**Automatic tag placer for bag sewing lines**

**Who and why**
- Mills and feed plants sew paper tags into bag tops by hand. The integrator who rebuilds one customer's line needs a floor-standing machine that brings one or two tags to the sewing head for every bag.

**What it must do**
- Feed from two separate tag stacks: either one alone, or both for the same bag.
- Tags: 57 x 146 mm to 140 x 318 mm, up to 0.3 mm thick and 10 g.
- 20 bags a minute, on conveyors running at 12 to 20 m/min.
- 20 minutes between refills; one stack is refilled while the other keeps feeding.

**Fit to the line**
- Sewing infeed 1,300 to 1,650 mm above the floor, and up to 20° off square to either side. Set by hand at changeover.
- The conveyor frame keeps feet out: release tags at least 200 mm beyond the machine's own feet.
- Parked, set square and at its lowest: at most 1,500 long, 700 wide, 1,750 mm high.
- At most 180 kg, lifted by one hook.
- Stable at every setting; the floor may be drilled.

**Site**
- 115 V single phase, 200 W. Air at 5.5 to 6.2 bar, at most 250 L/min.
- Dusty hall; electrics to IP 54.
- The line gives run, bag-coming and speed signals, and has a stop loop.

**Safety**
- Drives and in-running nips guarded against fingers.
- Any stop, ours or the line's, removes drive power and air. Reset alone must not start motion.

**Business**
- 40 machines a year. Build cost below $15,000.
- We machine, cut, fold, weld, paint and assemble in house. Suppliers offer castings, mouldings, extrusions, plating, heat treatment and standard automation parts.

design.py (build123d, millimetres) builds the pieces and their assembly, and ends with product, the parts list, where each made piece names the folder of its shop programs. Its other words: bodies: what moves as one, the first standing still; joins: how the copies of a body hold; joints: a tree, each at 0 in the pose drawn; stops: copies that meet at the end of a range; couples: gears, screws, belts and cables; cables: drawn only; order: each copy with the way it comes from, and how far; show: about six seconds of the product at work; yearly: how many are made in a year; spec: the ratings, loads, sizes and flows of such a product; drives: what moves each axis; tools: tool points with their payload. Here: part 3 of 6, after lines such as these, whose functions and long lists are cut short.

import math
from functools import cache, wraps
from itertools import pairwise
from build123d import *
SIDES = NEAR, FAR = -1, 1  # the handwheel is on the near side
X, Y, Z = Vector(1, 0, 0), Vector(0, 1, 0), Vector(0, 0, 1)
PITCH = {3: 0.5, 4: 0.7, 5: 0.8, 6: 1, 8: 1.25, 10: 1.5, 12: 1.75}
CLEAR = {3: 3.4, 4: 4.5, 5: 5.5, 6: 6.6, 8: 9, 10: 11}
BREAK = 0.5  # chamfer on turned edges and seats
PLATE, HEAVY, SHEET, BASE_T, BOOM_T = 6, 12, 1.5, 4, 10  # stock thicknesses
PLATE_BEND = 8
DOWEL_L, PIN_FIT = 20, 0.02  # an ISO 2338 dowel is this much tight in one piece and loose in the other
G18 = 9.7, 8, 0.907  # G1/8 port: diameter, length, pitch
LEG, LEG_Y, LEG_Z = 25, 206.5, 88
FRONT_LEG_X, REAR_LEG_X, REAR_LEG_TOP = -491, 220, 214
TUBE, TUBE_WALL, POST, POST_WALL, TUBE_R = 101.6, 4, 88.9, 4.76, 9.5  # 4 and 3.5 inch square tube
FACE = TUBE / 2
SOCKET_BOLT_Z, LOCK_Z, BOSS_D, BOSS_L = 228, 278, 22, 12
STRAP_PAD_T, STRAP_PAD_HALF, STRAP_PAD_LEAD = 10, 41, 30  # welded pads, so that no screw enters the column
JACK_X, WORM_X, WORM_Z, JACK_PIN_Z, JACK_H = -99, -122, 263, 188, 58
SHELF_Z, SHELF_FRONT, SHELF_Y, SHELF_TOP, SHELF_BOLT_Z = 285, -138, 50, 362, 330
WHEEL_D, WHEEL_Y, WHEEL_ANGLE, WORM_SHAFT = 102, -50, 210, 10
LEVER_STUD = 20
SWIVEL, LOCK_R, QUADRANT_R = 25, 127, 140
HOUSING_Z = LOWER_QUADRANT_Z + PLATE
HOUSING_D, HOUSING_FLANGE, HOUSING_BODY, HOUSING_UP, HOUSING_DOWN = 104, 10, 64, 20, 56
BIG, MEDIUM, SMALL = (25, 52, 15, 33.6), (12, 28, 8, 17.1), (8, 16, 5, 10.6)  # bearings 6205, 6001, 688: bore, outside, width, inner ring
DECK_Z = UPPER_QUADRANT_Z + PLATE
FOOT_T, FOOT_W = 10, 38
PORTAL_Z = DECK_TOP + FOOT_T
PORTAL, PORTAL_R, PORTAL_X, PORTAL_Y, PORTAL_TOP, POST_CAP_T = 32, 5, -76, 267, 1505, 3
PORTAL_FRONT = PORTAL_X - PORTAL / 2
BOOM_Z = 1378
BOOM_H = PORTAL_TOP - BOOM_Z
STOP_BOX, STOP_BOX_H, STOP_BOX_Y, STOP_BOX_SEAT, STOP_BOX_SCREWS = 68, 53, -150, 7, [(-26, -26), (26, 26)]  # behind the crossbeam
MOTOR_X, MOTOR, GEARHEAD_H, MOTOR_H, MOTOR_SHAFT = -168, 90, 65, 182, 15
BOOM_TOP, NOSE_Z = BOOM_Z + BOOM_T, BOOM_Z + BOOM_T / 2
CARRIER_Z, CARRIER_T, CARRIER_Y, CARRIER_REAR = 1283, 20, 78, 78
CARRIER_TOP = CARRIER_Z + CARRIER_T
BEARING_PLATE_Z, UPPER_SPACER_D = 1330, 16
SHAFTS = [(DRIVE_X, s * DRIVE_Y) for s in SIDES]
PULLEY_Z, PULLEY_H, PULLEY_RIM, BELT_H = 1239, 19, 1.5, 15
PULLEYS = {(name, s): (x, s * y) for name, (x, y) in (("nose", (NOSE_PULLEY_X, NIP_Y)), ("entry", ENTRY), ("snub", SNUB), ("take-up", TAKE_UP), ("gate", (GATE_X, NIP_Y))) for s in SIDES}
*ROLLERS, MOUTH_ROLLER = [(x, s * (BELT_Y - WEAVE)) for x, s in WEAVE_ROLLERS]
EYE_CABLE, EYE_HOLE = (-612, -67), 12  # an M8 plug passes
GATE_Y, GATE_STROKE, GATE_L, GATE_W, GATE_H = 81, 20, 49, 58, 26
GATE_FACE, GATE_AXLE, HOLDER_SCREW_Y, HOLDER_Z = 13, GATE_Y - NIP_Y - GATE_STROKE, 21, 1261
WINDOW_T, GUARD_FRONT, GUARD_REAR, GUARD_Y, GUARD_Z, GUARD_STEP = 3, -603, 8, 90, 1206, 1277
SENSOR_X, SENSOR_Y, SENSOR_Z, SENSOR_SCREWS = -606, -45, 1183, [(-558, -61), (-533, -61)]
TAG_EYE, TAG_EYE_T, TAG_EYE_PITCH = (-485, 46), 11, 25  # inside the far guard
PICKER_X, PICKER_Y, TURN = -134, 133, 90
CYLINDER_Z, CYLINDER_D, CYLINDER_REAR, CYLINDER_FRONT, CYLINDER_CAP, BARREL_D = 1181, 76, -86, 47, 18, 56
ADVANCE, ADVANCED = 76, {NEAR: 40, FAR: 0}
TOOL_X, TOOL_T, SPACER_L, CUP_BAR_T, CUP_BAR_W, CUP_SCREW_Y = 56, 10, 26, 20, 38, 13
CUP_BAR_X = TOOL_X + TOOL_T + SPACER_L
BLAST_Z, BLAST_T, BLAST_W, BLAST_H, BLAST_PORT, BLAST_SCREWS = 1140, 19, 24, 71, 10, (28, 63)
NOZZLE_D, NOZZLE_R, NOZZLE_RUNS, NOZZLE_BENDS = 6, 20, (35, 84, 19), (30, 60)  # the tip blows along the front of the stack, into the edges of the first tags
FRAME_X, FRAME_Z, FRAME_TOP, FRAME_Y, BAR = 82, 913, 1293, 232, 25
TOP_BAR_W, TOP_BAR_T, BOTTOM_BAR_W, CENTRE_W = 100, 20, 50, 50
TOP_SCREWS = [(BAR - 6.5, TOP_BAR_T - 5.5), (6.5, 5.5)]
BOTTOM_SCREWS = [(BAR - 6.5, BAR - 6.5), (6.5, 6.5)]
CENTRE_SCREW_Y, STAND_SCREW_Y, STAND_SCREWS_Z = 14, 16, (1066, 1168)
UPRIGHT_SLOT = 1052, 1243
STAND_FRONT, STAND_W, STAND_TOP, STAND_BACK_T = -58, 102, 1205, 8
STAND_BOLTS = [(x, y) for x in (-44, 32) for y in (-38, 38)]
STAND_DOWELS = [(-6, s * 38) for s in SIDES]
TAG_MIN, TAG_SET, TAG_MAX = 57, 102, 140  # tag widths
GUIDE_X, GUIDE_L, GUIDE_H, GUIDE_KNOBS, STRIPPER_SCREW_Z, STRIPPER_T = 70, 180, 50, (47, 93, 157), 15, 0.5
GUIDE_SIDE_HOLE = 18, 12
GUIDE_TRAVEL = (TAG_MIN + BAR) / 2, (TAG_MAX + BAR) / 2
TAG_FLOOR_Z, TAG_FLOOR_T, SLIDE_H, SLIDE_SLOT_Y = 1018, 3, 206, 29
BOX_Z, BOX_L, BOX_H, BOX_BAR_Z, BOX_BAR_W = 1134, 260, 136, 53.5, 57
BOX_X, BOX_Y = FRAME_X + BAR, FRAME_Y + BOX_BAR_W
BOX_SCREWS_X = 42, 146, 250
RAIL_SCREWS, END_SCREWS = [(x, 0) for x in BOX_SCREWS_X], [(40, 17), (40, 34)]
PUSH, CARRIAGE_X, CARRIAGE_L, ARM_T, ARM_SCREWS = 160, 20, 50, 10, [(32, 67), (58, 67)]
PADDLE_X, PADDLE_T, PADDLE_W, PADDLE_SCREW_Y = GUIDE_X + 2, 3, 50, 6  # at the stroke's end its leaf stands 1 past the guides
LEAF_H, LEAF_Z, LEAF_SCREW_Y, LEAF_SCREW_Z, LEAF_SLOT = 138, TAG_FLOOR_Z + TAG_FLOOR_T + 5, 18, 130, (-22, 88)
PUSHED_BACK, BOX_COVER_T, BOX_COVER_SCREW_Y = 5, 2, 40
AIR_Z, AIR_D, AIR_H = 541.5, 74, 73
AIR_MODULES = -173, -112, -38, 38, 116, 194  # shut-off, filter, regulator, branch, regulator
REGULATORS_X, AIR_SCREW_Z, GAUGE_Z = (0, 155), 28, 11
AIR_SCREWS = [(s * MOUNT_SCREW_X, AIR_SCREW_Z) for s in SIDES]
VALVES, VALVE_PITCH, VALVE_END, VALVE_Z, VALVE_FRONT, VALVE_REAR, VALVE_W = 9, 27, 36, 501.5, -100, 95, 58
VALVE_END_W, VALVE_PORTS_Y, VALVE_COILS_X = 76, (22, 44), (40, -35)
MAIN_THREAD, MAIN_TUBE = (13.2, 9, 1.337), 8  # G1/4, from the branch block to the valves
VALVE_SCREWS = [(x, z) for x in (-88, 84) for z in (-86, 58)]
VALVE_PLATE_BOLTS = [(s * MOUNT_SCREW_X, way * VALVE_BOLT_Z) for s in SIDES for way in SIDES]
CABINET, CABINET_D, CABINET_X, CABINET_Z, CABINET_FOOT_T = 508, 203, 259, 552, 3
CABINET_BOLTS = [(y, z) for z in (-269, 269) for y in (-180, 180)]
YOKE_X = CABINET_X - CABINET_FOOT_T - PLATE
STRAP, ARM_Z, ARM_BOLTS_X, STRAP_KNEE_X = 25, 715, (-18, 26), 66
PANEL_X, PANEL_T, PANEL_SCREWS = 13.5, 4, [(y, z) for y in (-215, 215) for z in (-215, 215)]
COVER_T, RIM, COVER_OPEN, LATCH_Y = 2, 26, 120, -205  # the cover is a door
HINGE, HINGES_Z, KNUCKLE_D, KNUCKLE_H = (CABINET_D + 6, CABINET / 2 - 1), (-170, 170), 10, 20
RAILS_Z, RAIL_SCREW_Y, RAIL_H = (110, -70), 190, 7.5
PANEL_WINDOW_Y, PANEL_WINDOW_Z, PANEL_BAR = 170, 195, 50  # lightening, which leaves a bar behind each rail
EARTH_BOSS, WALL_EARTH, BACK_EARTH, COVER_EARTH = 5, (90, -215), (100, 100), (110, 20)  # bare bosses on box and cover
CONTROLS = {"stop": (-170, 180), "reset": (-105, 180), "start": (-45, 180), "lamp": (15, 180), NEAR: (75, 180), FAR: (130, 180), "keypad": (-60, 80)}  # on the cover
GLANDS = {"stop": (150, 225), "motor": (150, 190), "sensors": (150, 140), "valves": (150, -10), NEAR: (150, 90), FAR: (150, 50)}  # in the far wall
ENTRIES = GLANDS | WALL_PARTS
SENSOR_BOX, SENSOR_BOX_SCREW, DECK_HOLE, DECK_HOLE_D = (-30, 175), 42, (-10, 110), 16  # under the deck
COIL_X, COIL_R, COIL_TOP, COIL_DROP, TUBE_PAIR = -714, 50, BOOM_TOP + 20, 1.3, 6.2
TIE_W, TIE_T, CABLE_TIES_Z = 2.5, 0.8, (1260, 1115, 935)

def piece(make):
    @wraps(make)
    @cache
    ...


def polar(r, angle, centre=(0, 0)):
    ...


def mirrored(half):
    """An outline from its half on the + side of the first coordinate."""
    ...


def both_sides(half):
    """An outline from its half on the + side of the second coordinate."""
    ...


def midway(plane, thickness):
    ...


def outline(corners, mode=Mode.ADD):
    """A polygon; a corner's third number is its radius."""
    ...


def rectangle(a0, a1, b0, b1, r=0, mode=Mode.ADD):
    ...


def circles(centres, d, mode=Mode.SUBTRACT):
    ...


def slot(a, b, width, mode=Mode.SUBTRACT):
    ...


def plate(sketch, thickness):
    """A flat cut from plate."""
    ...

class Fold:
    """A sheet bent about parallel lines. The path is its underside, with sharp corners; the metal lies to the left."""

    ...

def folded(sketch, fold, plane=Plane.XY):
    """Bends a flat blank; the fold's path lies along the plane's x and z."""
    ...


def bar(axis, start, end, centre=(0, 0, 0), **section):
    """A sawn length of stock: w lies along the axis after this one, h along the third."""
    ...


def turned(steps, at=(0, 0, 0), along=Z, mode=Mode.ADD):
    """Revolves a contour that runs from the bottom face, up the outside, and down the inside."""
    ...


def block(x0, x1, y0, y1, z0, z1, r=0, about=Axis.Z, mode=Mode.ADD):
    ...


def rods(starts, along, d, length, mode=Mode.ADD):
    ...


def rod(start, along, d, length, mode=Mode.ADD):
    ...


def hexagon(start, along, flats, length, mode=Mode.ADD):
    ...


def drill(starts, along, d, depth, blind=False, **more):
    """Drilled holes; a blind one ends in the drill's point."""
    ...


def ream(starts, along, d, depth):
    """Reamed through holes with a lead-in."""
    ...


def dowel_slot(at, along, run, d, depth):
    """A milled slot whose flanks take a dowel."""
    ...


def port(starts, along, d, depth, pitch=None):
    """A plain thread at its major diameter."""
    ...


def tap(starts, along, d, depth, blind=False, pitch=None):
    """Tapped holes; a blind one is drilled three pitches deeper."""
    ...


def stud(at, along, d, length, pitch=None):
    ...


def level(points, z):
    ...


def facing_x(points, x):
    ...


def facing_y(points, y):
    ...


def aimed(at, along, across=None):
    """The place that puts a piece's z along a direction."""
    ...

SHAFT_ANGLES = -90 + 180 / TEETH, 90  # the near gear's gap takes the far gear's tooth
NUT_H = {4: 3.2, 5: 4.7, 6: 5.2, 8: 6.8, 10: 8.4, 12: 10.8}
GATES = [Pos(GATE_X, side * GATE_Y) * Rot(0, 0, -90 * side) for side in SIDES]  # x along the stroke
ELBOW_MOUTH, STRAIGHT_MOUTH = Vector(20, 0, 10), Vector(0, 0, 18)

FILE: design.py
def fitting(d, pitch, elbow, tube=6):
    r = tube / 2
    with BuildPart() as p:
        stud((0, 0, 0), -Z, d, min(d - 0.5, 7), pitch)
        hexagon((0, 0, 0), Z, max(10, round(d + 3)), 4)
        if elbow:
            turned([(0, 4), (r + 1.5, 4), (r + 1.5, r + 12, 1.5), (0, r + 12)])
            turned([(0, 0), (r + 1, 0), (r + 1, 10), (r + 2.5, 11), (r + 2.5, 18), (r + 1.5, 18), (r + 1.5, ELBOW_MOUTH.X), (0, ELBOW_MOUTH.X)], (0, 0, ELBOW_MOUTH.Z), X)
            rod((0, 0, ELBOW_MOUTH.Z), X, tube - 3.4, ELBOW_MOUTH.X, Mode.SUBTRACT)
            rod(ELBOW_MOUTH, -X, tube, 10, Mode.SUBTRACT)
        else:
            turned([(0, 4), (r + 2, 4), (r + 2, 16), (r + 1.5, 16), (r + 1.5, STRAIGHT_MOUTH.Z), (0, STRAIGHT_MOUTH.Z)])
            rod(STRAIGHT_MOUTH, -Z, tube, 10, Mode.SUBTRACT)
        rod((0, 0, -8), Z, tube - 3, r + 17, Mode.SUBTRACT)
    return p.part


@piece
def make_elbow():
    return fitting(G18[0], G18[2], True)


@piece
def make_small_elbow():
    return fitting(5, PITCH[5], True)


@piece
def make_load_valve():  # its toggle vents one pusher, which then stays where a hand leaves it
    with BuildPart() as p:
        add(fitting(5, PITCH[5], True))
        block(-7, 7, -7, 7, 4, 22, 2)
        turned([(0, 0), (2, 0), (3, 16, 1), (0, 16)], (0, 0, 20), Z + X / 3)
    return p.part


THROTTLE_L = 16


@piece
def make_pusher_throttle():  # a needle that meters the air into a pusher
    with BuildPart() as p:
        stud((0, 0, 0), -Z, 5, 4.5)
        block(-6, 6, -6, 6, 0, THROTTLE_L, 2)
        turned([(0, 0), (2.5, 0), (2.5, 4), (4, 4), (4, 8, BREAK), (0, 8)], (6, 0, 6), X)
        port([(0, 0, THROTTLE_L)], -Z, 5, 5.5)
        rod((0, 0, -4.5), Z, 2, THROTTLE_L, Mode.SUBTRACT)
    return p.part


@piece
def make_straight_fitting():
    return fitting(G18[0], G18[2], False)


@piece
def make_vacuum_fitting():
    return fitting(10, 1, False)


@piece
def make_main_elbow():
    return fitting(MAIN_THREAD[0], MAIN_THREAD[2], True, MAIN_TUBE)


@piece
def make_main_fitting():
    return fitting(MAIN_THREAD[0], MAIN_THREAD[2], False, MAIN_TUBE)


@piece
def make_nozzle_gland():
    with BuildPart() as p:
        stud((0, 0, 0), -Z, 10, 7, 1)
        hexagon((0, 0, 0), Z, 13, 6)
        rod((0, 0, 6), Z, 10, 5)
        hexagon((0, 0, 11), Z, 12, 11)
        rod((0, 0, -7), Z, 4, 29, Mode.SUBTRACT)
        rod((0, 0, 8), Z, NOZZLE_D, 14, Mode.SUBTRACT)
    return p.part


# The air jet that fans the stack
@piece
def make_blast_block():
    with BuildPart() as p:
        bar("Z", 0, BLAST_H, type="rect", w=BLAST_W, h=BLAST_T)
        drill([(0, -BLAST_T / 2, z) for z in BLAST_SCREWS], Y, CLEAR[5], BLAST_T)
        tap([(BLAST_W / 2, 0, BLAST_PORT)], -X, 10, 9, blind=True, pitch=1)
        tap([(-BLAST_W / 2, 0, BLAST_PORT)], X, 5, BLAST_W / 2)
    return p.part


@cache
def nozzle_path():
    with BuildLine() as path:
        run = Line((0, 0), (NOZZLE_RUNS[0], 0))
        for angle, length in zip(NOZZLE_BENDS, NOZZLE_RUNS[1:]):
            bend = JernArc(run @ 1, run % 1, NOZZLE_R, angle)
            run = Line(bend @ 1, bend @ 1 + (bend % 1) * length)
    return path.line, run @ 1 - run % 1


@piece
def make_blast_nozzle():
    path = nozzle_path()[0]
    with BuildPart() as p:
        with BuildSketch(Plane.YZ):
            Circle(NOZZLE_D / 2)
            circles([(0, 0)], NOZZLE_D - 2)
        sweep(path=path)
    return p.part


@piece
def make_tube_holder():  # self-adhesive; its origin is on the post
    with BuildPart() as p:
        block(-13, 13, -3, 0, -13, 13, 2, Axis.Y)
        block(-5, 5, -14, -3, -2, 2, 2)
        rod((0, -9.5, -2), Z, 6.4, 4, Mode.SUBTRACT)
    return p.part


FLOW_VALVE_L = 48


@piece
def make_flow_valve():
    with BuildPart() as p:
        block(-9, 9, -17, 0, -12, 12, 2)
        rod((0, -9.5, -FLOW_VALVE_L / 2), Z, 12, FLOW_VALVE_L)
        turned([(0, 0), (4, 0), (4, 8), (6, 8), (6, 13, 1), (0, 13)], (-9, -9.5, 0), -X)
        rod((0, -9.5, -FLOW_VALVE_L / 2), Z, 6, FLOW_VALVE_L, Mode.SUBTRACT)
    return p.part


# The magazines, on a stand behind the pickers
STAND_BACK_X = FRAME_X - STAND_BACK_T


@piece
def make_stand_foot():
    with BuildPart() as p:
        with BuildSketch() as s:
            rectangle(STAND_FRONT, FRAME_X + 10, -STAND_W / 2, STAND_W / 2, 4)
            circles(STAND_BOLTS, CLEAR[8])
        plate(s, FOOT_T)
        ream([(*STAND_DOWELS[0], 0)], Z, 6 + PIN_FIT, FOOT_T)
        dowel_slot((*STAND_DOWELS[1], 0), Z, Y, 6, FOOT_T)
    return p.part


@piece
def make_stand_web():
    high = STAND_TOP - PORTAL_Z
    with BuildPart() as p:
        with BuildSketch(midway(Plane.XZ, STAND_BACK_T)) as s:
            outline([(-31, 0), (STAND_BACK_X - 8, 0), (STAND_BACK_X, 8), (STAND_BACK_X, high), (54, high)])
        plate(s, STAND_BACK_T)
    return p.part


@piece
def make_stand_back():
    with BuildPart() as p:
        with BuildSketch(Plane.YZ) as s:
            rectangle(-CENTRE_W / 2 - 3, CENTRE_W / 2 + 3, 0, STAND_TOP - PORTAL_Z)
            for side in SIDES:
                for z in STAND_SCREWS_Z:
                    slot((side * STAND_SCREW_Y, z - 45 - PORTAL_Z), (side * STAND_SCREW_Y, z + 22 - PORTAL_Z), 7)
        plate(s, STAND_BACK_T)
    return p.part


TOP_BAR_Z = FRAME_TOP - TOP_BAR_T
UPRIGHT_SLOT_W, KNOB_SLOT_W = CLEAR[8], 7
FRAME_SCREWS = BOTTOM_SCREWS + [(x, TOP_BAR_Z - FRAME_Z + z) for x, z in TOP_SCREWS]


@piece
def make_magazine_upright():
    with BuildPart() as p:
        bar("Z", 0, FRAME_TOP - FRAME_Z, (BAR / 2, 0, 0), type="rect", w=BAR, h=BAR)
        with BuildSketch(Plane.YZ):
            slot(*((0, z - FRAME_Z) for z in UPRIGHT_SLOT), UPRIGHT_SLOT_W, Mode.ADD)
        extrude(amount=BAR, mode=Mode.SUBTRACT)
        drill(facing_y(FRAME_SCREWS, -BAR / 2), Y, CLEAR[5], BAR)
    return p.part


@piece
def make_magazine_centre():
    high = TOP_BAR_Z - FRAME_Z - BAR
    with BuildPart() as p:
        bar("Z", 0, high, (BAR / 2, 0, 0), type="rect", w=BAR, h=CENTRE_W)
        for z, way in ((0, Z), (high, -Z)):
            tap([(BAR / 2, side * CENTRE_SCREW_Y, z) for side in SIDES], way, 6, 17, blind=True)
        tap([(0, side * STAND_SCREW_Y, z - FRAME_Z - BAR) for side in SIDES for z in STAND_SCREWS_Z], X, 6, 14, blind=True)
    return p.part


def cross_bar(width, high, screws):
    bar("Y", -FRAME_Y, FRAME_Y, (width / 2, 0, high / 2), type="rect", w=high, h=width)
    drill([(BAR / 2, side * CENTRE_SCREW_Y, high) for side in SIDES], -Z, CLEAR[6], high)
    for side in SIDES:
        tap(facing_y(screws, side * FRAME_Y), -side * Y, 5, 12, blind=True)


KNOB_SLOTS = [[(GUIDE_X + x - FRAME_X, side * PICKER_Y + way * y) for y in GUIDE_TRAVEL] for x in GUIDE_KNOBS[:2] for side in SIDES for way in SIDES]


@piece
def make_top_bar():
    with BuildPart() as p:
        cross_bar(TOP_BAR_W, TOP_BAR_T, TOP_SCREWS)
        with BuildSketch():
            for ends in KNOB_SLOTS:
                slot(*ends, KNOB_SLOT_W, Mode.ADD)
        extrude(amount=TOP_BAR_T, mode=Mode.SUBTRACT)
    return p.part


SLIDE_SCREWS_Y = [side * PICKER_Y + way * SLIDE_SLOT_Y for side in SIDES for way in SIDES]  # their low heads let the floor's knobs pass at every size of tag


@piece
def make_bottom_bar():
    with BuildPart() as p:
        cross_bar(BOTTOM_BAR_W, BAR, BOTTOM_SCREWS)
        tap([(BOTTOM_BAR_W, y, BAR / 2) for y in SLIDE_SCREWS_Y], -X, 6, 14, blind=True)
    return p.part


@piece
def make_tag_guide():
    with BuildPart() as p:
        bar("X", 0, GUIDE_L, type="rect", w=BAR, h=GUIDE_H)
        tap([(x, 0, GUIDE_H / 2) for x in GUIDE_KNOBS], -Z, 6, 16, blind=True)
        tap([(0, 0, side * STRIPPER_SCREW_Z) for side in SIDES], X, 4, 10, blind=True)
        drill(facing_y([GUIDE_SIDE_HOLE], -BAR / 2), Y, 5, BAR)
    return p.part


@piece
def make_stripper():  # two fingers reach 3 past the guide and hold back the second tag
    edge = BAR / 2
    with BuildPart() as p:
        with BuildSketch(midway(Plane.YZ, STRIPPER_T)) as s:
            outline(both_sides([(2 - edge, 22, 2), (edge + 3, 22, 2), (edge + 3, 10, 2), (edge - 2, 10, 1)]))
            circles([(0, side * STRIPPER_SCREW_Z) for side in SIDES], CLEAR[4])
        plate(s, STRIPPER_T)
    return p.part


@piece
def make_tag_floor():
    with BuildPart() as p:
        with BuildSketch() as s:
            rectangle(0, GUIDE_L + 23, -97, 97, 4)
            for x in GUIDE_KNOBS[1:]:
                for way in SIDES:
                    slot(*((x, way * y) for y in GUIDE_TRAVEL), KNOB_SLOT_W)
        plate(s, TAG_FLOOR_T)
    return p.part


@piece
def make_floor_slide():
    with BuildPart() as p:
        with BuildSketch(Plane.YZ) as s:
            outline(mirrored([(50, -SLIDE_H, 4), (50, 0)]))
            for side in SIDES:
                slot((side * SLIDE_SLOT_Y, 11 - SLIDE_H), (side * SLIDE_SLOT_Y, -18), KNOB_SLOT_W)
        plate(s, PLATE)
    return p.part


@piece
def make_floor_gusset():
    with BuildPart() as p:
        with BuildSketch(midway(Plane.XZ, TAG_FLOOR_T)) as s:
            outline([(0, -5), (0, -SLIDE_H), (34, -SLIDE_H, 3), (72, -55, 10), (72, 0), (5, 0)])
        plate(s, TAG_FLOOR_T)
    return p.part

def star_knob(length):
    with BuildPart() as p:
        with BuildSketch(Plane.XY.offset(11)):
            Circle(17)
            circles([polar(19.5, 360 * k / 7) for k in range(7)], 10)
        extrude(amount=14)
        rod((0, 0, 0), Z, 15, 11)
        stud((0, 0, 0), -Z, 6, length)
    return p.part


@piece
def make_long_knob():
    return star_knob(32)


@piece
def make_short_knob():
    return star_knob(16)


# A stack pusher. Its origin is on the inside of the side plate's front edge, and y points in toward the tags
@piece
def make_pusher_bar():
    with BuildPart() as p:
        bar("X", 0, BOX_L, (0, BOX_BAR_W / 2, 0), type="rect", w=BOX_BAR_W, h=BAR)
        tap([(0, BOX_BAR_W - BAR / 2, 0)], X, 8, 18, blind=True)
        tap([(x, 0, 0) for x in BOX_SCREWS_X], Y, 8, 18, blind=True)
        tap([(BOX_L, BOX_COVER_SCREW_Y, 0)], -X, 5, 12, blind=True)
    return p.part


BOX_SCREWS = [(x, way * BOX_BAR_Z) for x in BOX_SCREWS_X for way in SIDES]
BOTH_END_SCREWS = END_SCREWS + [(x, -z) for x, z in END_SCREWS]
BOX_COVER_SCREWS = [(BOX_COVER_SCREW_Y, way * BOX_BAR_Z) for way in SIDES]


@piece
def make_pusher_plate():
    with BuildPart() as p:
        with BuildSketch(midway(Plane.XZ, PLATE)) as s:
            rectangle(0, BOX_L + BOX_COVER_T, -BOX_H / 2, BOX_H / 2, 2)
            circles(BOX_SCREWS, CLEAR[8])
        plate(s, PLATE)
        drill(facing_y(END_SCREWS, -PLATE / 2), Y, CLEAR[5], PLATE)
        drill(facing_y(RAIL_SCREWS, -PLATE / 2), Y, CLEAR[3], PLATE)
    return p.part


PUSHER_END = CARRIAGE_X + CARRIAGE_L + PUSH
PUSHER_PORT = PUSHER_END + 19, 34, 0


@piece
def make_pusher_cylinder():
    with BuildPart() as p:
        block(4, BOX_L - 4, 0, 8, -39, 39)
        for x0, x1 in ((4, CARRIAGE_X - 0.5), (PUSHER_END + 0.5, BOX_L - 4)):
            block(x0, x1, 8, PUSHER_PORT[1], -14, 14)
        rod((4, 22, 0), X, 18, BOX_L - 8)
        rod((CARRIAGE_X, 22, 0), X, 16, PUSHER_END - CARRIAGE_X, Mode.SUBTRACT)
        for z in (-28, 22):  # guide ways
            block(4, BOX_L - 4, 8, 14, z, z + 6)
        port(facing_y(BOTH_END_SCREWS, 0), Y, 5, 7.5)
        port(facing_y(RAIL_SCREWS, 0), Y, 3, 7.5)
        port([PUSHER_PORT], -Y, 5, 6)
    return p.part


@piece
def make_pusher_carriage():
    x0, x1 = CARRIAGE_X, CARRIAGE_X + CARRIAGE_L
    with BuildPart() as p:
        block(x0, x1, 9, 38, -32, 32, 2, Axis.X)
        block(x0, x1, 38, 75, -ARM_T / 2 - 12, -ARM_T / 2)
        rod((x0, 22, 0), X, 18.1, CARRIAGE_L, Mode.SUBTRACT)
        for z in (-28, 22):
            block(x0, x1, 8, 14.05, z - 0.05, z + 6.05, mode=Mode.SUBTRACT)
        port(level(ARM_SCREWS, -ARM_T / 2), -Z, 5, 12)
    return p.part


PADDLE_AT = PADDLE_X - BOX_X, BOX_Y - PICKER_Y, 0


@piece
def make_pusher_arm():
    nose, y = PADDLE_AT[0] + PADDLE_T, PADDLE_AT[1]
    with BuildPart() as p:
        with BuildSketch(midway(Plane.XY, ARM_T)) as s:
            outline([(24, 58, 2), (66, 58, 2), (66, y + 12, 12), (nose, y + 12), (nose, y - 12), (42, y - 12, 10), (42, 90, 10), (24, 78, 4)])
        plate(s, ARM_T)
        drill(level(ARM_SCREWS, ARM_T / 2), -Z, CLEAR[5], ARM_T)
        tap([(nose, y + side * PADDLE_SCREW_Y, 0) for side in SIDES], X, 3, 10, blind=True)
    return p.part


@piece
def make_paddle():  # its slots let the leaf follow the floor for every length of tag
    with BuildPart() as p:
        with BuildSketch(Plane.YZ) as s:
            rectangle(-PADDLE_W / 2, PADDLE_W / 2, LEAF_SLOT[0] - 8, LEAF_SLOT[1] + 8, 4)
            for side in SIDES:
                slot(*((side * LEAF_SCREW_Y, z) for z in LEAF_SLOT), CLEAR[4])
        plate(s, PADDLE_T)
        drill([(0, side * PADDLE_SCREW_Y, 0) for side in SIDES], X, CLEAR[3], PADDLE_T, countersink=6.8)
    return p.part


@piece
def make_paddle_leaf():  # it backs the stack from the floor up, behind both cups
    with BuildPart() as p:
        with BuildSketch(Plane.YZ) as s:
            rectangle(-PADDLE_W / 2, PADDLE_W / 2, 0, LEAF_H, 4)
        plate(s, PADDLE_T)
        tap([(PADDLE_T, side * LEAF_SCREW_Y, LEAF_SCREW_Z) for side in SIDES], -X, 4, PADDLE_T)
    return p.part


@piece
def make_pusher_cover():
    with BuildPart() as p:
        with BuildSketch(Plane.YZ) as s:
            rectangle(0, BOX_BAR_W, -BOX_BAR_Z - BAR / 2, BOX_BAR_Z + BAR / 2, 2)
            circles(BOX_COVER_SCREWS, CLEAR[5])
        plate(s, BOX_COVER_T)
    return p.part


# The air set: its origin is on the face of the column's near pad, level with the inlet
AIR_AXIS, AIR_TOP = -AIR_D / 2, AIR_H / 2
FILTER_X, BRANCH_X, SHUT_OFF_X = (sum(AIR_MODULES[k : k + 2]) / 2 for k in (1, 3, 0))
AIR_SCREW_SEAT, FILTER_NECK = 65.4, 15
BOWL_THREAD, BONNET_THREAD, GAUGE_THREAD = (56, 10, 2), (30, 8, 1.5), (10, 8, 1)  # diameter, length, pitch
FACE_PLATE, FACE_PLATE_T, FACE_PLATE_DROP, FACE_PLATES_X = (58, 40), 1.5, 9, (FILTER_X, *REGULATORS_X)


def slide_tongue(x, y, z, mode=Mode.ADD):
    block(x - 3, x + 3, y - 23, y + 23, z - 20, z, mode=mode)
    block(x - 5, x + 5, y - 23, y + 23, z - 24, z - 20, mode=mode)


def face_plate(x, y, z, mode=Mode.ADD):
    (wide, high), deep = FACE_PLATE, FACE_PLATE_T
    block(x - wide / 2, x + wide / 2, y, y + deep, z - high / 2, z + high / 2, 3, Axis.Y, mode)


@piece
def make_filter_plate():
    with BuildPart() as p:
        face_plate(0, 0, -FACE_PLATE_DROP)
    return p.part


@piece
def make_gauge_plate():
    with BuildPart() as p:
        face_plate(0, 0, -FACE_PLATE_DROP)
        rod((0, 0, 0), Y, GAUGE_THREAD[0] + 1, FACE_PLATE_T, Mode.SUBTRACT)
    return p.part


@piece
def make_air_set():
    first, last = AIR_MODULES[0], AIR_MODULES[-1]
    with BuildPart() as p:
        for x0, x1 in pairwise(AIR_MODULES):
            block(x0, x1, -AIR_D, 0, -AIR_TOP, AIR_TOP, 2)
        rod((FILTER_X, AIR_AXIS, -AIR_TOP), -Z, 70, FILTER_NECK)
        stud((FILTER_X, AIR_AXIS, -AIR_TOP - FILTER_NECK), -Z, *BOWL_THREAD)
        port([(x, AIR_AXIS, AIR_TOP) for x in (FILTER_X, *REGULATORS_X)], -Z, *BONNET_THREAD)
        port([(x, -AIR_D, GAUGE_Z) for x in REGULATORS_X], Y, *GAUGE_THREAD)
        slide_tongue(SHUT_OFF_X, AIR_AXIS, AIR_TOP, Mode.SUBTRACT)
        for x, half in ((SHUT_OFF_X, 21), (BRANCH_X, 30)):  # recessed faces
            block(x - half, x + half, -AIR_D, 8 - AIR_D, -22, 22, 3, Axis.Y, Mode.SUBTRACT)
            rod((x, 8 - AIR_D, 10), Y, 9, 6, Mode.SUBTRACT)
        rods([(first, AIR_AXIS + y, z) for y in (-28, 28) for z in (-28, 28)], X, 10, 6, Mode.SUBTRACT)
        rods([(x + side * 33, -AIR_D, 31) for x in FACE_PLATES_X for side in SIDES], Y, 5, 4, Mode.SUBTRACT)  # screws between the modules
        for x in FACE_PLATES_X:
            face_plate(x, -AIR_D, GAUGE_Z - FACE_PLATE_DROP, Mode.SUBTRACT)
        rod((first, AIR_AXIS, 0), X, 8, last - first - 5, Mode.SUBTRACT)
        port([(first, AIR_AXIS, 0)], X, 21, 14, 1.814)  # 1/2 NPT
        port([(last, AIR_AXIS, 0)], -X, *G18)
        port([(BRANCH_X, AIR_AXIS, AIR_TOP)], -Z, *MAIN_THREAD)
        rod((BRANCH_X, AIR_AXIS, 0), Z, 7, AIR_TOP, Mode.SUBTRACT)
        rods(facing_y(AIR_SCREWS, 0), -Y, CLEAR[5], AIR_D, Mode.SUBTRACT)
        rods(facing_y(AIR_SCREWS, -AIR_SCREW_SEAT), -Y, 11, AIR_D, Mode.SUBTRACT)
    return p.part


def bonnet():
    block(-34, 34, -33, 33, 0, 2, 3)
    stud((0, 0, 0), -Z, *BONNET_THREAD)


@piece
def make_filter_cap():
    with BuildPart() as p:
        bonnet()
    return p.part


@piece
def make_regulator_knob():
    with BuildPart() as p:
        bonnet()
        turned([(0, 2), (22, 2), (22, 20), (26, 22), (26, 29), (24, 76, 3), (0, 76)])
        rods([(*polar(26, a), 32) for a in range(0, 360, 20)], Z, 5, 46, Mode.SUBTRACT)
    return p.part


GAUGE_D, GAUGE_L = 52, 34


@piece
def make_gauge_case():
    r = GAUGE_D / 2
    with BuildPart() as p:
        turned([(0, 0), (9, 0), (9, 10), (r - 1, 10, 2), (r - 1, GAUGE_L - 6), (r, GAUGE_L - 6), (r, GAUGE_L, 1), (r - 3, GAUGE_L), (r - 3, GAUGE_L - 5), (0, GAUGE_L - 5)])
        stud((0, 0, 0), -Z, *GAUGE_THREAD)
    return p.part


@piece
def make_gauge_dial():
    with BuildPart() as p:
        Cylinder(GAUGE_D / 2 - 3, 2, align=(Align.CENTER, Align.CENTER, Align.MIN))
        with BuildSketch(Plane.XY.offset(2)):
            with PolarLocations(19, 11, -45, 270, endpoint=True):
                Rectangle(5, 0.8)
        extrude(amount=-0.4, mode=Mode.SUBTRACT)
        with BuildSketch(Plane.XY.offset(2)):
            outline([polar(16, 225), polar(2, 135), polar(7, 45), polar(2, -45)])
        extrude(amount=1)
    return p.part


@piece
def make_filter_bowl():
    with BuildPart() as p:
        turned([(0, -142), (9, -142, 1), (9, -122), (22, -120), (31, -110), (31, -20), (33, -18), (33, 0), (28, 0), (28, -108), (20, -116), (0, -116)])
        port([(0, 0, 0)], -Z, *BOWL_THREAD)
        for angle in (-45, -135, 45, 135):  # sight slots
            rod((*polar(36, angle), -100), Z, 13, 72, Mode.SUBTRACT)
        block(-5, 5, -37, -30, -24, -4, 2, Axis.Y)  # latch
    return p.part


@piece
def make_shut_off_slide():
    with BuildPart() as p:
        slide_tongue(0, 0, 0)
        block(-3, 3, -23, 23, 0, 22)
        block(-8, 8, -25, 25, 22, 27, 3)
    return p.part


@piece
def make_inlet_bush():  # 1/2 to 3/8 NPT
    with BuildPart() as p:
        stud((0, 0, 0), -Z, 21, 12, 1.814)
        hexagon((0, 0, 0), Z, 27, 10)
        rod((0, 0, 10), Z, 24, 12)
        port([(0, 0, 22)], -Z, 17, 12, 1.411)
        rod((0, 0, -12), Z, 9, 30, Mode.SUBTRACT)
    return p.part


@piece
def make_quick_plug():  # ISO 6150 B
    with BuildPart() as p:
        stud((0, 0, 0), -Z, 17, 10, 1.411)
        hexagon((0, 0, 0), Z, 18, 7)
        turned([(0, 7), (6, 7), (6, 16), (4.5, 17), (4.5, 20), (6, 21), (6, 24), (4.5, 26), (4.5, 34, BREAK), (0, 34)])
        rod((0, 0, -10), Z, 6, 44, Mode.SUBTRACT)
    return p.part


# The valves: their origin is in the middle of the face that lies on the plate
VALVES_Z = [(k - (VALVES - 1) / 2) * VALVE_PITCH for k in range(VALVES)]
STACK_TOP = VALVES * VALVE_PITCH / 2 + VALVE_END
EJECTOR_VALVES, PICKER_VALVES, PUSHER_VALVE = {NEAR: 1, FAR: 2}, (3, 4, 5, 6), 8
VALVE_COILS = [(VALVE_COILS_X[0], VALVE_W, z) for z in VALVES_Z] + [(VALVE_COILS_X[1], VALVE_W, VALVES_Z[k]) for k in PICKER_VALVES]  # a picker's valves have a coil for each way
VALVE_COILS += [(VALVE_COILS_X[1], VALVE_END_W, STACK_TOP - VALVE_END / 2)]  # the dump valve's
VALVE_PORTS = [(k, port) for k in range(VALVES) for port in (0, 1) if k > 2 or (k, port) in ((0, 0), (0, 1), (1, 1), (2, 1))]
SUPPLY_PORTS = [(VALVE_REAR, 30, way * (STACK_TOP - VALVE_END / 2)) for way in (1, -1)]
VALVE_SOCKET = 60, 50, STACK_TOP + 16


@piece
def make_valve_plate():
    with BuildPart() as p:
        with BuildSketch(midway(Plane.XZ, PLATE)) as s:
            rectangle(-104, 102, -184, 184, 5)
            circles(VALVE_SCREWS, CLEAR[6])
            circles(VALVE_PLATE_BOLTS, CLEAR[5])
            rectangle(-40, 66, -130, 130, 12, Mode.SUBTRACT)  # lightening, behind the valves
        plate(s, PLATE)
    return p.part


@piece
def make_valve_stack():
    with BuildPart() as p:
        for z in VALVES_Z:
            block(VALVE_FRONT, VALVE_REAR, 0, VALVE_W, z - VALVE_PITCH / 2, z + VALVE_PITCH / 2, 1.5, Axis.Y)
        for z in (-STACK_TOP, STACK_TOP - VALVE_END):
            block(VALVE_FRONT, VALVE_REAR, 0, VALVE_END_W, z, z + VALVE_END, 3, Axis.Y)
        hexagon((VALVE_FRONT, 30, VALVE_END / 2 - STACK_TOP), -X, 19, 40)  # exhaust silencer
        hexagon(VALVE_SOCKET, -Z, 22, 16)
        port([(VALVE_FRONT, VALVE_PORTS_Y[port], VALVES_Z[k]) for k, port in VALVE_PORTS], X, *G18)
        port(SUPPLY_PORTS[:1], -X, *MAIN_THREAD)
        port(SUPPLY_PORTS[1:], -X, *G18)
        rod((VALVE_REAR, 12, VALVES_Z[PUSHER_VALVE]), X, 14, 14)  # knob of the sandwich regulator
        port(facing_y(VALVE_SCREWS, 0), Y, 6, 12)
    return p.part


@piece
def make_valve_coil():
    with BuildPart() as p:
        block(-35, 35, 0, 36, -12, 12, 3, Axis.Y)
        rod((-18, 36, 0), Y, 7, 2)  # manual override
    return p.part


EJECTOR_L, EJECTOR_PORT_X = 66, 46


@piece
def make_ejector():  # its z runs out of the valve, and its x toward the vacuum ports
    with BuildPart() as p:
        stud((0, 0, 0), -Z, G18[0], 7, G18[2])
        hexagon((0, 0, 0), Z, 14, 14)
        turned([(0, 14), (9.5, 14, 1), (9.5, EJECTOR_L, 1), (0, EJECTOR_L)])
        for z in (EJECTOR_PORT_X, EJECTOR_PORT_X - 18):
            rod((0, 0, z), X, 14, 11)
        port([(11, 0, z) for z in (EJECTOR_PORT_X, EJECTOR_PORT_X - 18)], -X, *G18)
        rod((0, 0, -7), Z, 4, EJECTOR_L + 7, Mode.SUBTRACT)
    return p.part


@piece
def make_silencer():
    with BuildPart() as p:
        turned([(0, 0), (9.5, 0, 1), (9.5, 50, 3), (0, 50)])
    return p.part


# Cabinet brackets
PAD_FACE = FACE + STRAP_PAD_T


def strap(rear_x, knee_y, end_y):
    """A flat bar from a pad on the column to the cabinet, where it turns across."""
    fold = Fold([(-STRAP_PAD_HALF, 0), (STRAP_KNEE_X, 0), (rear_x, knee_y - PAD_FACE), (rear_x, end_y - PAD_FACE)], PLATE, PLATE_BEND)
    with BuildPart() as p:
        with BuildSketch(mode=Mode.PRIVATE) as s:
            rectangle(0, fold.length, -STRAP / 2, STRAP / 2, 2)
            circles([(fold.along(0, x + STRAP_PAD_HALF), 0) for x in ARM_BOLTS_X], CLEAR[8])
        folded(s, fold, Plane((0, 0, 0), X, Y))
    return p.part


@piece
def make_cabinet_arm():
    return strap(YOKE_X, 138, 196)


@piece
def make_cabinet_yoke():
    bolt = CABINET_Z + CABINET_BOLTS[-1][1] - ARM_Z
    with BuildPart() as p:
        with BuildSketch(Plane.YZ) as s:
            outline(mirrored([(206, -18, 3), (206, bolt + 14, 6), (148, bolt + 14, 6), (148, 25, 25)]))
        plate(s, PLATE)
        tap([(0, y, bolt) for y, z in CABINET_BOLTS if z > 0], X, 8, PLATE)  # its bolts stand out as studs, to hang the cabinet on
    return p.part


@piece
def make_cabinet_stay():
    return strap(YOKE_X - PLATE, 38, -28)


@piece
def make_cabinet_bar():
    with BuildPart() as p:
        with BuildSketch(Plane.YZ) as s:
            rectangle(-212, 212, -STRAP / 2, STRAP / 2, 3)
        plate(s, PLATE)
        tap([(0, y, 0) for y, z in CABINET_BOLTS if z < 0], X, 8, PLATE)
    return p.part


# The cabinet and what it holds
PANEL_HOLE = 22.5  # IEC 60947-5-1
BOX_EARTHS = {"wall": (Vector(WALL_EARTH[0], CABINET / 2 - SHEET, WALL_EARTH[1]), -Y), "back": (Vector(0, *BACK_EARTH), -X)}


def earth_boss(at, way):
    rod(at, way, 12, EARTH_BOSS)
    port([at + way * EARTH_BOSS], -way, 4, EARTH_BOSS - 0.5)


@piece
def make_enclosure():
    half, (hinge_x, hinge_y) = CABINET / 2, HINGE
    with BuildPart() as p:
        block(0, CABINET_D, -half, half, -half, half, 3, Axis.X)
        block(SHEET, CABINET_D - SHEET, SHEET - half, half - SHEET, SHEET - half, half - SHEET, 1.5, Axis.X, Mode.SUBTRACT)
        block(CABINET_D - SHEET, CABINET_D, RIM - half, half - RIM, RIM - half, half - RIM, mode=Mode.SUBTRACT)
        for y, z in CABINET_BOLTS:
            block(-CABINET_FOOT_T, 0, y - 27, y + 27, *sorted((z * 1.045, z * 0.82)), 3, Axis.X)
            turned([(0, 0), (5, 0), (3, 1), (0, 1)], (-CABINET_FOOT_T, y, z * 0.88), X, Mode.SUBTRACT)  # the foot's spot weld
        rods(facing_x(CABINET_BOLTS, 0), -X, CLEAR[10], CABINET_FOOT_T, Mode.SUBTRACT)
        rods(facing_x(PANEL_SCREWS, SHEET), X, 14, PANEL_X - SHEET)
        port(facing_x(PANEL_SCREWS, PANEL_X), -X, 6, PANEL_X - SHEET)
        for z in HINGES_Z:  # lift-off hinges, each with a stop
            block(CABINET_D, hinge_x, hinge_y - 5, half, z - KNUCKLE_H, z)
            rod((*HINGE, z), -Z, KNUCKLE_D, KNUCKLE_H)
            turned([(0, 0), (2.5, 0), (2.5, KNUCKLE_H - 4, 1), (0, KNUCKLE_H - 4)], (*HINGE, z))
            with Locations(Pos(*HINGE, z) * Rot(0, 0, COVER_OPEN)):
                with Locations((4, -5, -KNUCKLE_H / 2)):
                    Box(8, 10, KNUCKLE_H)
                with Locations((6, -8, KNUCKLE_H / 4)):
                    Box(4, 4, KNUCKLE_H / 2)
        for entry, (x, z) in ENTRIES.items():
            rod((x, half, z), -Y, 16.3 if entry in GLANDS else PANEL_HOLE, SHEET, Mode.SUBTRACT)
        for at, way in BOX_EARTHS.values():
            earth_boss(at, way)
    return p.part


LATCH_L = 12


@piece
def make_enclosure_cover():
    x, y = HINGE[0] - CABINET_D, HINGE[1]
    with BuildPart() as p:
        with BuildSketch(Plane.YZ):
            RectangleRounded(CABINET - 14, CABINET - 14, 6)
            circles(CONTROLS.values(), PANEL_HOLE)
        extrude(amount=COVER_T)
        earth_boss(Vector(0, *COVER_EARTH), -X)
        for z in HINGES_Z:
            block(x - 4, x + 4, y - 30, y, z, z + KNUCKLE_H)
            rod((x, y, z), Z, KNUCKLE_D, KNUCKLE_H)
            rod((x, y, z), Z, 5.1, KNUCKLE_H, Mode.SUBTRACT)
        turned([(0, -LATCH_L), (10, -LATCH_L), (10, COVER_T), (14, COVER_T), (14, COVER_T + 4, 1), (0, COVER_T + 4)], (0, LATCH_Y, 0), X)
        rod((-LATCH_L, LATCH_Y, 0), X, 10.1, LATCH_L + COVER_T + 4, Mode.SUBTRACT)
    return p.part


@piece
def make_cover_latch():  # a quarter turn with a square key swings its tongue from behind the rim
    face, back = COVER_T + 4.1, -LATCH_L - 0.1
    with BuildPart() as p:
        turned([(0, back), (5, back), (5, face), (8, face), (8, face + 2, BREAK), (0, face + 2)], along=X)
        block(face + 2, face + 8, -4, 4, -4, 4, 1, Axis.X)
        block(back - 3, back, -34, 9, -9, 9, 4, Axis.X)
        block(back, -SHEET - 0.05, -34, -25, -9, 9, 4, Axis.X)
    return p.part


RAIL_SCREWS_AT = [(side * RAIL_SCREW_Y, z) for z in RAILS_Z for side in SIDES]


@piece
def make_back_panel():
    with BuildPart() as p:
        with BuildSketch(Plane.YZ) as s:
            RectangleRounded(450, 450, 5)
            circles(PANEL_SCREWS, CLEAR[6])
            for top, low in pairwise([PANEL_WINDOW_Z + PANEL_BAR / 2, *RAILS_Z, -PANEL_WINDOW_Z - PANEL_BAR / 2]):
                rectangle(-PANEL_WINDOW_Y, PANEL_WINDOW_Y, low + PANEL_BAR / 2, top - PANEL_BAR / 2, 12, Mode.SUBTRACT)
        plate(s, PANEL_T)
        tap(facing_x(RAIL_SCREWS_AT, PANEL_T), -X, 4, PANEL_T)
    return p.part


EARTH_LUG = 13, 0, 2.5


@piece
def make_earth_stud():  # with its serrated washers, nuts and ring lug
    with BuildPart() as p:
        stud((0, 0, 0), -Z, 4, 4)
        rod((0, 0, 0), Z, 9, 3)
        hexagon((0, 0, 3), Z, FLATS[4], NUT_H[4])
        rod((0, 0, 0), Z, 4, 9)
        rod(EARTH_LUG, -X, 4, EARTH_LUG[0])
    return p.part


@piece
def make_rail():  # EN 60715, 35 x 7.5
    with BuildPart() as p:
        with BuildSketch(Plane.XZ):
            outline(both_sides([(0, 13.5), (RAIL_H - 1, 13.5), (RAIL_H - 1, 17.5), (RAIL_H, 17.5), (RAIL_H, 12.5), (1, 12.5)]))
        extrude(amount=RAIL_SCREW_Y + 10, both=True)
        rods([(0, side * RAIL_SCREW_Y, 0) for side in SIDES], X, CLEAR[4], 1, Mode.SUBTRACT)
    return p.part


# Name: rail, place along it, width, height, depth
MODULES = {"Power supply": (0, -160, 40, 90, 100), "Safety relay": (0, -90, 45, 99, 110), "Controller": (0, 45, 150, 90, 75), "Breaker": (1, 150, 36, 85, 72),
           "Contactor": (1, 92, 45, 70, 80), "Inverter": (1, 15, 72, 143, 105), "Terminals": (1, -80, 90, 56, 46), "Earth terminals": (1, -155, 42, 56, 46)}
TERMINAL_STEP = 10


def module(name):
    """A unit that clips on a rail, with a row of screw terminals on each shoulder."""
    _, _, w, h, d = MODULES[name]
    with BuildPart() as p:
        with BuildSketch(Plane.XZ):
            outline(both_sides([(RAIL_H, 17.5), (RAIL_H - 1, 17.5), (RAIL_H - 1, 15.5), (3, 15.5), (3, h / 2), (d - 14, h / 2), (d - 14, h / 2 - TERMINAL_STEP), (d, h / 2 - TERMINAL_STEP, 2)]))
        extrude(amount=w / 2, both=True)
        count = int(w // 7)
        rods([(d - 14, (k - (count - 1) / 2) * 7, way * (h - TERMINAL_STEP) / 2) for k in range(count) for way in SIDES], -X, 4, 3, Mode.SUBTRACT)
    return p.part


@piece
def make_power_supply():
    return module("Power supply")


@piece
def make_safety_relay():
    return module("Safety relay")


@piece
def make_controller():
    return module("Controller")


@piece
def make_breaker():
    return module("Breaker")


@piece
def make_contactor():
    return module("Contactor")


@piece
def make_inverter():
    return module("Inverter")


@piece
def make_earth_terminals():
    return module("Earth terminals")


@piece
def make_terminals():
    return module("Terminals")


CONTROL_L, STOP_BOX_GLAND = 40, (STOP_BOX / 2 + 20, 0, 14)


def control(head):
    """A part for a 22 mm hole: its bezel stands on z = 0."""
    turned(head)
    stud((0, 0, 0), -Z, 22, 14, 1.5)
    rod((0, 0, -14), -Z, 20, CONTROL_L - 14)


@piece
def make_stop_button():
    with BuildPart() as p:
        control([(0, 0), (15, 0), (15, 10), (11, 10), (11, 22), (20, 22), (20, 34, 4), (0, 36)])
    return p.part


@piece
def make_stop_box():
    half, seam = STOP_BOX / 2, STOP_BOX_H - 20
    with BuildPart() as p:
        block(-half, half, -half, half, 0, seam, 6)
        block(1 - half, half - 1, 1 - half, half - 1, seam, seam + 1, 5)
        block(-half, half, -half, half, seam + 1, STOP_BOX_H, 6)
        port([(0, 0, STOP_BOX_H)], -Z, 22, 15, 1.5)
        rod((0, 0, STOP_BOX_H), -Z, 21, CONTROL_L + 2, Mode.SUBTRACT)
        rods(level(STOP_BOX_SCREWS, 0), Z, CLEAR[4], STOP_BOX_SEAT, Mode.SUBTRACT)
        rods(level(STOP_BOX_SCREWS, STOP_BOX_SEAT), Z, 9, STOP_BOX_H, Mode.SUBTRACT)
        turned([(0, 0), (10, 0), (10, 14), (6, 20), (0, 20)], Vector(STOP_BOX_GLAND) - X * 20, X)
    return p.part


@piece
def make_reset_button():
    with BuildPart() as p:
        control([(0, 0), (15, 0), (15, 10, 1), (11, 10), (11, 13, 1), (0, 13)])
    return p.part


@piece
def make_start_button():  # start above, stop below
    with BuildPart() as p:
        control([(0, 0), (14, 0), (14, 4), (0, 4)])
        block(-15, 15, -25, 25, 0, 10, 8)
        block(-11, 11, 3, 21, 10, 11, 5)
        block(-11, 11, -21, -3, 10, 15, 5)
    return p.part


@piece
def make_keypad():
    with BuildPart() as p:
        control([(0, 0), (14, 0), (14, 4), (0, 4)])
        block(-49, 49, -41, 41, 0, 17, 6)
        block(-36, 36, -27, 27, 16, 17, mode=Mode.SUBTRACT)  # touch screen
    return p.part


@piece
def make_main_switch():
    with BuildPart() as p:
        control([(0, 0), (20, 0), (20, 12, 2), (0, 12)])
        block(-5, 5, -20, 20, 12, 28, 3)
    return p.part


@piece
def make_line_socket():
    with BuildPart() as p:
        control([(0, 0), (15, 0), (15, 4), (11, 4), (11, 16), (0, 16)])
        rods([(*polar(7, a), 16) for a in range(0, 360, 36)], -Z, 1.5, 8, Mode.SUBTRACT)
    return p.part


@piece
def make_alarm_lamp():
    with BuildPart() as p:
        control([(0, 0), (15, 0), (15, 6), (13, 18, 4), (0, 19)])
    return p.part


@piece
def make_vacuum_switch():
    with BuildPart() as p:
        control([(0, 0), (14, 0), (14, 4), (0, 4)])
        block(-16, 16, -16, 16, 0, 12, 2)
        block(-12, 12, -2, 11, 11, 12, mode=Mode.SUBTRACT)  # display
    return p.part


@piece
def make_mains_inlet():
    with BuildPart() as p:
        control([(0, 0), (16, 0), (16, 4), (13, 4), (13, 20), (10, 20), (10, 6), (0, 6)])
        rods([(*polar(5, a), 6) for a in (90, 210, 330)], Z, 2.5, 11)
    return p.part


def ring_nut(d, flats):
    with BuildPart() as p:
        hexagon((0, 0, 0), Z, flats, 5)
        port([(0, 0, 0)], Z, d, 5, 1.5)
    return p.part


@piece
def make_panel_nut():
    return ring_nut(22, 28)


@piece
def make_gland_nut():
    return ring_nut(16, 20)


@piece
def make_cable_gland():
    with BuildPart() as p:
        hexagon((0, 0, 0), Z, 19, 3.5)
        turned([(0, 3.5), (7.6, 3.5), (7.6, 5.5), (10.6, 5.5), (10.6, 19), (7.6, 25), (0, 25)])
        stud((0, 0, 0), -Z, 16, 8, 1.5)
        rod((0, 0, -8), Z, 9, 33, Mode.SUBTRACT)
    return p.part


SENSOR_BOX_T, SENSOR_SOCKETS = 14, [(x, y) for y in (7, -7) for x in (-28, -14, 0, 14, 28)]


@piece
def make_sensor_box():  # ten M8 sockets that look down, and a trunk cable
    with BuildPart() as p:
        block(-SENSOR_BOX_SCREW - 7, SENSOR_BOX_SCREW + 7, -15, 15, -SENSOR_BOX_T, 0, 4)
        rods(level(SENSOR_SOCKETS, -SENSOR_BOX_T), -Z, 9, 10)
        rods([(side * SENSOR_BOX_SCREW, 0, 0) for side in SIDES], -Z, CLEAR[4], SENSOR_BOX_T, Mode.SUBTRACT)
    return p.part


def band(bore, span, width):
    """A sleeve or a tie round cables that lie side by side; a tie's head is left out."""
    with BuildPart() as p:
        with BuildSketch(midway(Plane.XY, width)):
            for d, mode in ((bore + 2 * TIE_T, Mode.ADD), (bore, Mode.SUBTRACT)):
                SlotCenterToCenter(span, d, mode=mode) if span else Circle(d / 2, mode=mode)
        extrude(amount=width)
    return p.part


@piece
def make_marker_sleeve():
    return band(TUBE_RED[0], 0, 14)


@piece
def make_tube_tie():
    return band(TUBE_RED[0], TUBE_PAIR, TIE_W)


@piece
def make_cable_tie():  # round the far post and the cables that run down its front
    with BuildPart() as p:
        with BuildSketch(midway(Plane.XY, TIE_W)):
            for grow, mode in ((TIE_T, Mode.ADD), (0, Mode.SUBTRACT)):
                half, r = PORTAL / 2 + grow, PORTAL_R + grow
                outline([(half, -half, r), (half, half, r), (-half - 10.5, half, r - 1), (-half - 4, -half, r)], mode)
        extrude(amount=TIE_W)
    return p.part


@piece
def make_coil_tie():
    return band(CABLE_BLACK[0], 12 * COIL_DROP, TIE_W)


# Bearings and fasteners
def inner_ring(size):
    bore, _, width, inner = size
    with BuildPart() as p:
        turned([(bore / 2, 0, 0.3), (inner / 2, 0), (inner / 2, width), (bore / 2, width, 0.3)])
    return p.part


def outer_ring(size):
    """With its balls and seals."""
    _, outside, width, inner = size
    seal, lip = inner / 2 + 0.05, outside / 2 - (inner - size[0]) / 2
    with BuildPart() as p:
        turned([(seal, 0.3), (lip, 0.3), (lip, 0), (outside / 2, 0, 0.3), (outside / 2, width, 0.3), (lip, width), (lip, width - 0.3), (seal, width - 0.3)])
    return p.part


@piece
def make_swivel_inner_ring():
    return inner_ring(BIG)


@piece
def make_swivel_outer_ring():
    return outer_ring(BIG)


@piece
def make_shaft_inner_ring():
    return inner_ring(MEDIUM)


@piece
def make_shaft_outer_ring():
    return outer_ring(MEDIUM)


@piece
def make_pulley_inner_ring():
    return inner_ring(SMALL)


@piece
def make_pulley_outer_ring():
    return outer_ring(SMALL)


STANDARDS = {"Cap screw": "ISO4762", "Hex bolt": "ISO4017", "Button screw": "ISO7380", "Flat screw": "ISO10642", "Set screw": "ISO4026", "Stud": "ROD",
             "Nut": "ISO4032", "Lock nut": "ISO7040", "Washer": "ISO7089"}
FLATS = {4: 7, 5: 8, 6: 10, 8: 13, 10: 16, 12: 18}
CAP_HEAD = {3: 5.5, 4: 7, 5: 8.5, 6: 10, 8: 13}
HEX_HEAD = {5: 3.5, 6: 4, 8: 5.3, 10: 6.4}
BUTTON_HEAD = {3: 5.7, 4: 7.6, 5: 9.5, 6: 10.5, 8: 14}
WASHER = {4: (4.3, 9, 0.8), 5: (5.3, 10, 1), 6: (6.4, 12, 1.6), 8: (8.4, 16, 1.6), 10: (10.5, 20, 2)}


LOCKED = ", thread lock"  # on screws too short to stay tight by stretch, and in these joints, which turn or shake
SHAKEN = "spindle", "portal", "box bars", "hub", "cradle", "cup bar", "holder", "gate roller", "rollers", "nip guard", "standoff", "idler", "bar studs", "yoke studs"


def parse(name):
    kind, _, size = name.removesuffix(LOCKED).rpartition(" M")
    d, _, length = size.partition("x")
    return kind, int(d), int(length or 0)


def fastener(name):
    @piece
    def make():
        kind, d, length = parse(name)
        r, tip = d / 2, min(0.12 * d, 0.6)
        shank = [(0, -length), (r, -length, tip), (r, 0)]
        with BuildPart() as p:
            if kind == "Cap screw":
                turned([*shank, (CAP_HEAD[d] / 2, 0), (CAP_HEAD[d] / 2, d, 0.08 * d), (0, d)])
                hexagon((0, 0, d), -Z, 0.8 * d, 0.55 * d, Mode.SUBTRACT)
            elif kind == "Button screw":
                head, high = BUTTON_HEAD[d] / 2, 0.55 * d
                turned([*shank, (head, 0), (head, 0.15 * high), (0.9 * head, 0.4 * high), (0.68 * head, 0.75 * high), (0.4 * head, high), (0, high)])
                hexagon((0, 0, high), -Z, 0.58 * d, 0.35 * d, Mode.SUBTRACT)
            elif kind == "Flat screw":
                turned([*shank[:2], (r, -0.62 * d), (1.12 * d, 0), (0, 0)])
                hexagon((0, 0, 0), -Z, 0.62 * d, 0.4 * d, Mode.SUBTRACT)
            elif kind == "Hex bolt":
                turned([*shank, (0, 0)])
                hexagon((0, 0, 0), Z, FLATS[d], HEX_HEAD[d])
            elif kind in ("Set screw", "Stud"):
                turned([*shank, (0, 0)])
                if kind == "Set screw":
                    hexagon((0, 0, 0), -Z, d / 2, 0.45 * d, Mode.SUBTRACT)
            elif kind == "Washer":
                bore, outside, thick = WASHER[d]
                turned([(bore / 2, 0), (outside / 2, 0), (outside / 2, thick), (bore / 2, thick)])
            else:
                hexagon((0, 0, 0), Z, FLATS[d], NUT_H[d])
                if kind == "Lock nut":
                    turned([(0, 0), (0.47 * FLATS[d], 0), (0.47 * FLATS[d], NUT_H[d] + 1.8, 0.7), (0, NUT_H[d] + 1.8)])
                rod((0, 0, 0), Z, d, 2 * d, Mode.SUBTRACT)
        return p.part

    return make()


def dowel(d):  # ISO 2338
    with BuildPart() as p:
        turned([(0, 0), (d / 2, 0, d / 10), (d / 2, DOWEL_L, d / 10), (0, DOWEL_L)])
    return p.part


@piece
def make_boom_dowel():
    return dowel(8)


@piece
def make_deck_dowel():
    return dowel(6)


@piece
def make_hub_dowel():
    return dowel(4)


# Places
CARRIER, CABINET_AT, AIR_AT, VALVES_AT = Pos(MOTOR_X, 0, 0), Pos(CABINET_X, 0, CABINET_Z), Pos(0, -FACE - PLATE, AIR_Z), Pos(0, FACE + 2 * PLATE, VALVE_Z)
JACK = Pos(JACK_X, 0, SHELF_Z)
LEGS = [(x, side * LEG_Y) for x in (FRONT_LEG_X, REAR_LEG_X) for side in SIDES]
WHEEL_WAY = Vector(math.cos(math.radians(WHEEL_ANGLE)), 0, math.sin(math.radians(WHEEL_ANGLE)))
WHEEL = aimed((WORM_X, WHEEL_Y, WORM_Z), -Y, WHEEL_WAY)
LIFT_LOCK = aimed((0, -POST / 2 - LEVER_STUD, LOCK_Z), -Y, Z - X)
SWIVEL_LOCK = Pos(-LOCK_R, 0, DECK_Z + WASHER[10][2]) * Rot(0, 0, 195)
SWIVEL_BEARINGS = HOUSING_Z - HOUSING_DOWN, HOUSING_Z + HOUSING_UP - BIG[2]
DRIVE_SHAFTS = [CARRIER * Pos(*at) * Rot(0, 0, angle) for at, angle in zip(SHAFTS, SHAFT_ANGLES)]
SHAFT_BEARINGS = CARRIER_TOP - MEDIUM[2], BEARING_PLATE_Z
GATE_AT = [CARRIER * gate * Pos(0, 0, CARRIER_Z) for gate in GATES]
GATE_SLIDES = [gate * Pos(GATE_STROKE, 0, 0) for gate in GATE_AT]
HOLDERS = [slide * Pos(GATE_AXLE, 0, HOLDER_Z - CARRIER_Z) for slide in GATE_SLIDES]

PULLEY_AT = [CARRIER * Pos(*at, PULLEY_Z) for at in PULLEYS.values()]
ROLLER_AT = [CARRIER * Pos(*at, PULLEY_Z) for at in (*ROLLERS, MOUTH_ROLLER)]
BUSHES = [CARRIER * aimed((*EYE_CABLE, z), way) for z, way in ((CARRIER_Z, -Z), (BEARING_PLATE_Z + HEAVY, Z), (BOOM_TOP, Z))]
PULLEY_BEARINGS = 0, PULLEY_H - SMALL[2]
EYE_AT = CARRIER * Pos(SENSOR_X, SENSOR_Y, SENSOR_Z)
TAG_EYE_AT = CARRIER * Pos(*TAG_EYE, GUARD_Z + SHEET) * Rot(0, 0, 180)
STOP_BOX_AT = aimed((PORTAL_FRONT, STOP_BOX_Y, BOOM_Z + BOOM_H / 2), X, Y)
PICKERS = [Pos(PICKER_X, side * PICKER_Y, 0) for side in SIDES]
CYLINDERS = [picker * Pos(0, 0, CYLINDER_Z) * Rot(90 + 90 * side, 0, 0) for side, picker in zip(SIDES, PICKERS)]  # ports toward the centre line
RAMS = [picker * Pos(ADVANCED[side], 0, 0) for side, picker in zip(SIDES, PICKERS)]
CUP_FACE = CUP_BAR_X + CUP_BAR_T
BLAST_Y = PORTAL_Y + PORTAL / 2 + BLAST_T / 2
BLASTS = [Pos(PORTAL_X, side * BLAST_Y, BLAST_Z) for side in SIDES]
NOZZLES = [blast * Pos(BLAST_W / 2 + 8, 0, BLAST_PORT) * Rot(90 + 90 * side, 0, 0) for side, blast in zip(SIDES, BLASTS)]
NOZZLE_END = nozzle_path()[1]
RIVET_NUTS = [blast * aimed((0, -side * BLAST_T / 2, z), side * Y) for side, blast in zip(SIDES, BLASTS) for z in BLAST_SCREWS]
HOLDERS_Z, FLOW_VALVE_Z = (1057, 891), 972
ON_POSTS = [Pos(PORTAL_X, side * (PORTAL_Y + PORTAL / 2), 0) * Rot(0, 0, 90 + 90 * side) for side in SIDES]
GUIDE_ROWS = [(side, way, top) for side in SIDES for top in (1, -1) for way in SIDES]
GUIDE_Z = {1: TOP_BAR_Z - GUIDE_H / 2, -1: TAG_FLOOR_Z + TAG_FLOOR_T + GUIDE_H / 2}
GUIDES = [Pos(GUIDE_X, side * PICKER_Y + way * (TAG_SET + BAR) / 2, GUIDE_Z[top]) for side, way, top in GUIDE_ROWS]
SLIDE_X = FRAME_X + BOTTOM_BAR_W
BOXES = [Pos(BOX_X, side * BOX_Y, BOX_Z) for side in SIDES]
PUSHERS = [box * Rot(90 + 90 * side, 0, 0) for side, box in zip(SIDES, BOXES)]
CARRIAGES = [pusher * Pos(PUSHED_BACK, 0, 0) for pusher in PUSHERS]
PADDLES = [Pos(PADDLE_X + PUSHED_BACK, side * PICKER_Y, 0) for side in SIDES]
PANEL_FACE = PANEL_X + PANEL_T
MODULE_AT = {name: CABINET_AT * Pos(PANEL_FACE, y, RAILS_Z[rail]) for name, (rail, y, *_) in MODULES.items()}
CONTROL_AT = {name: CABINET_AT * aimed((CABINET_D + COVER_T, y, z), X, Y) for name, (y, z) in CONTROLS.items()}
ENTRY_AT = {name: CABINET_AT * aimed((x, CABINET / 2, z), Y, X) for name, (x, z) in ENTRIES.items()}
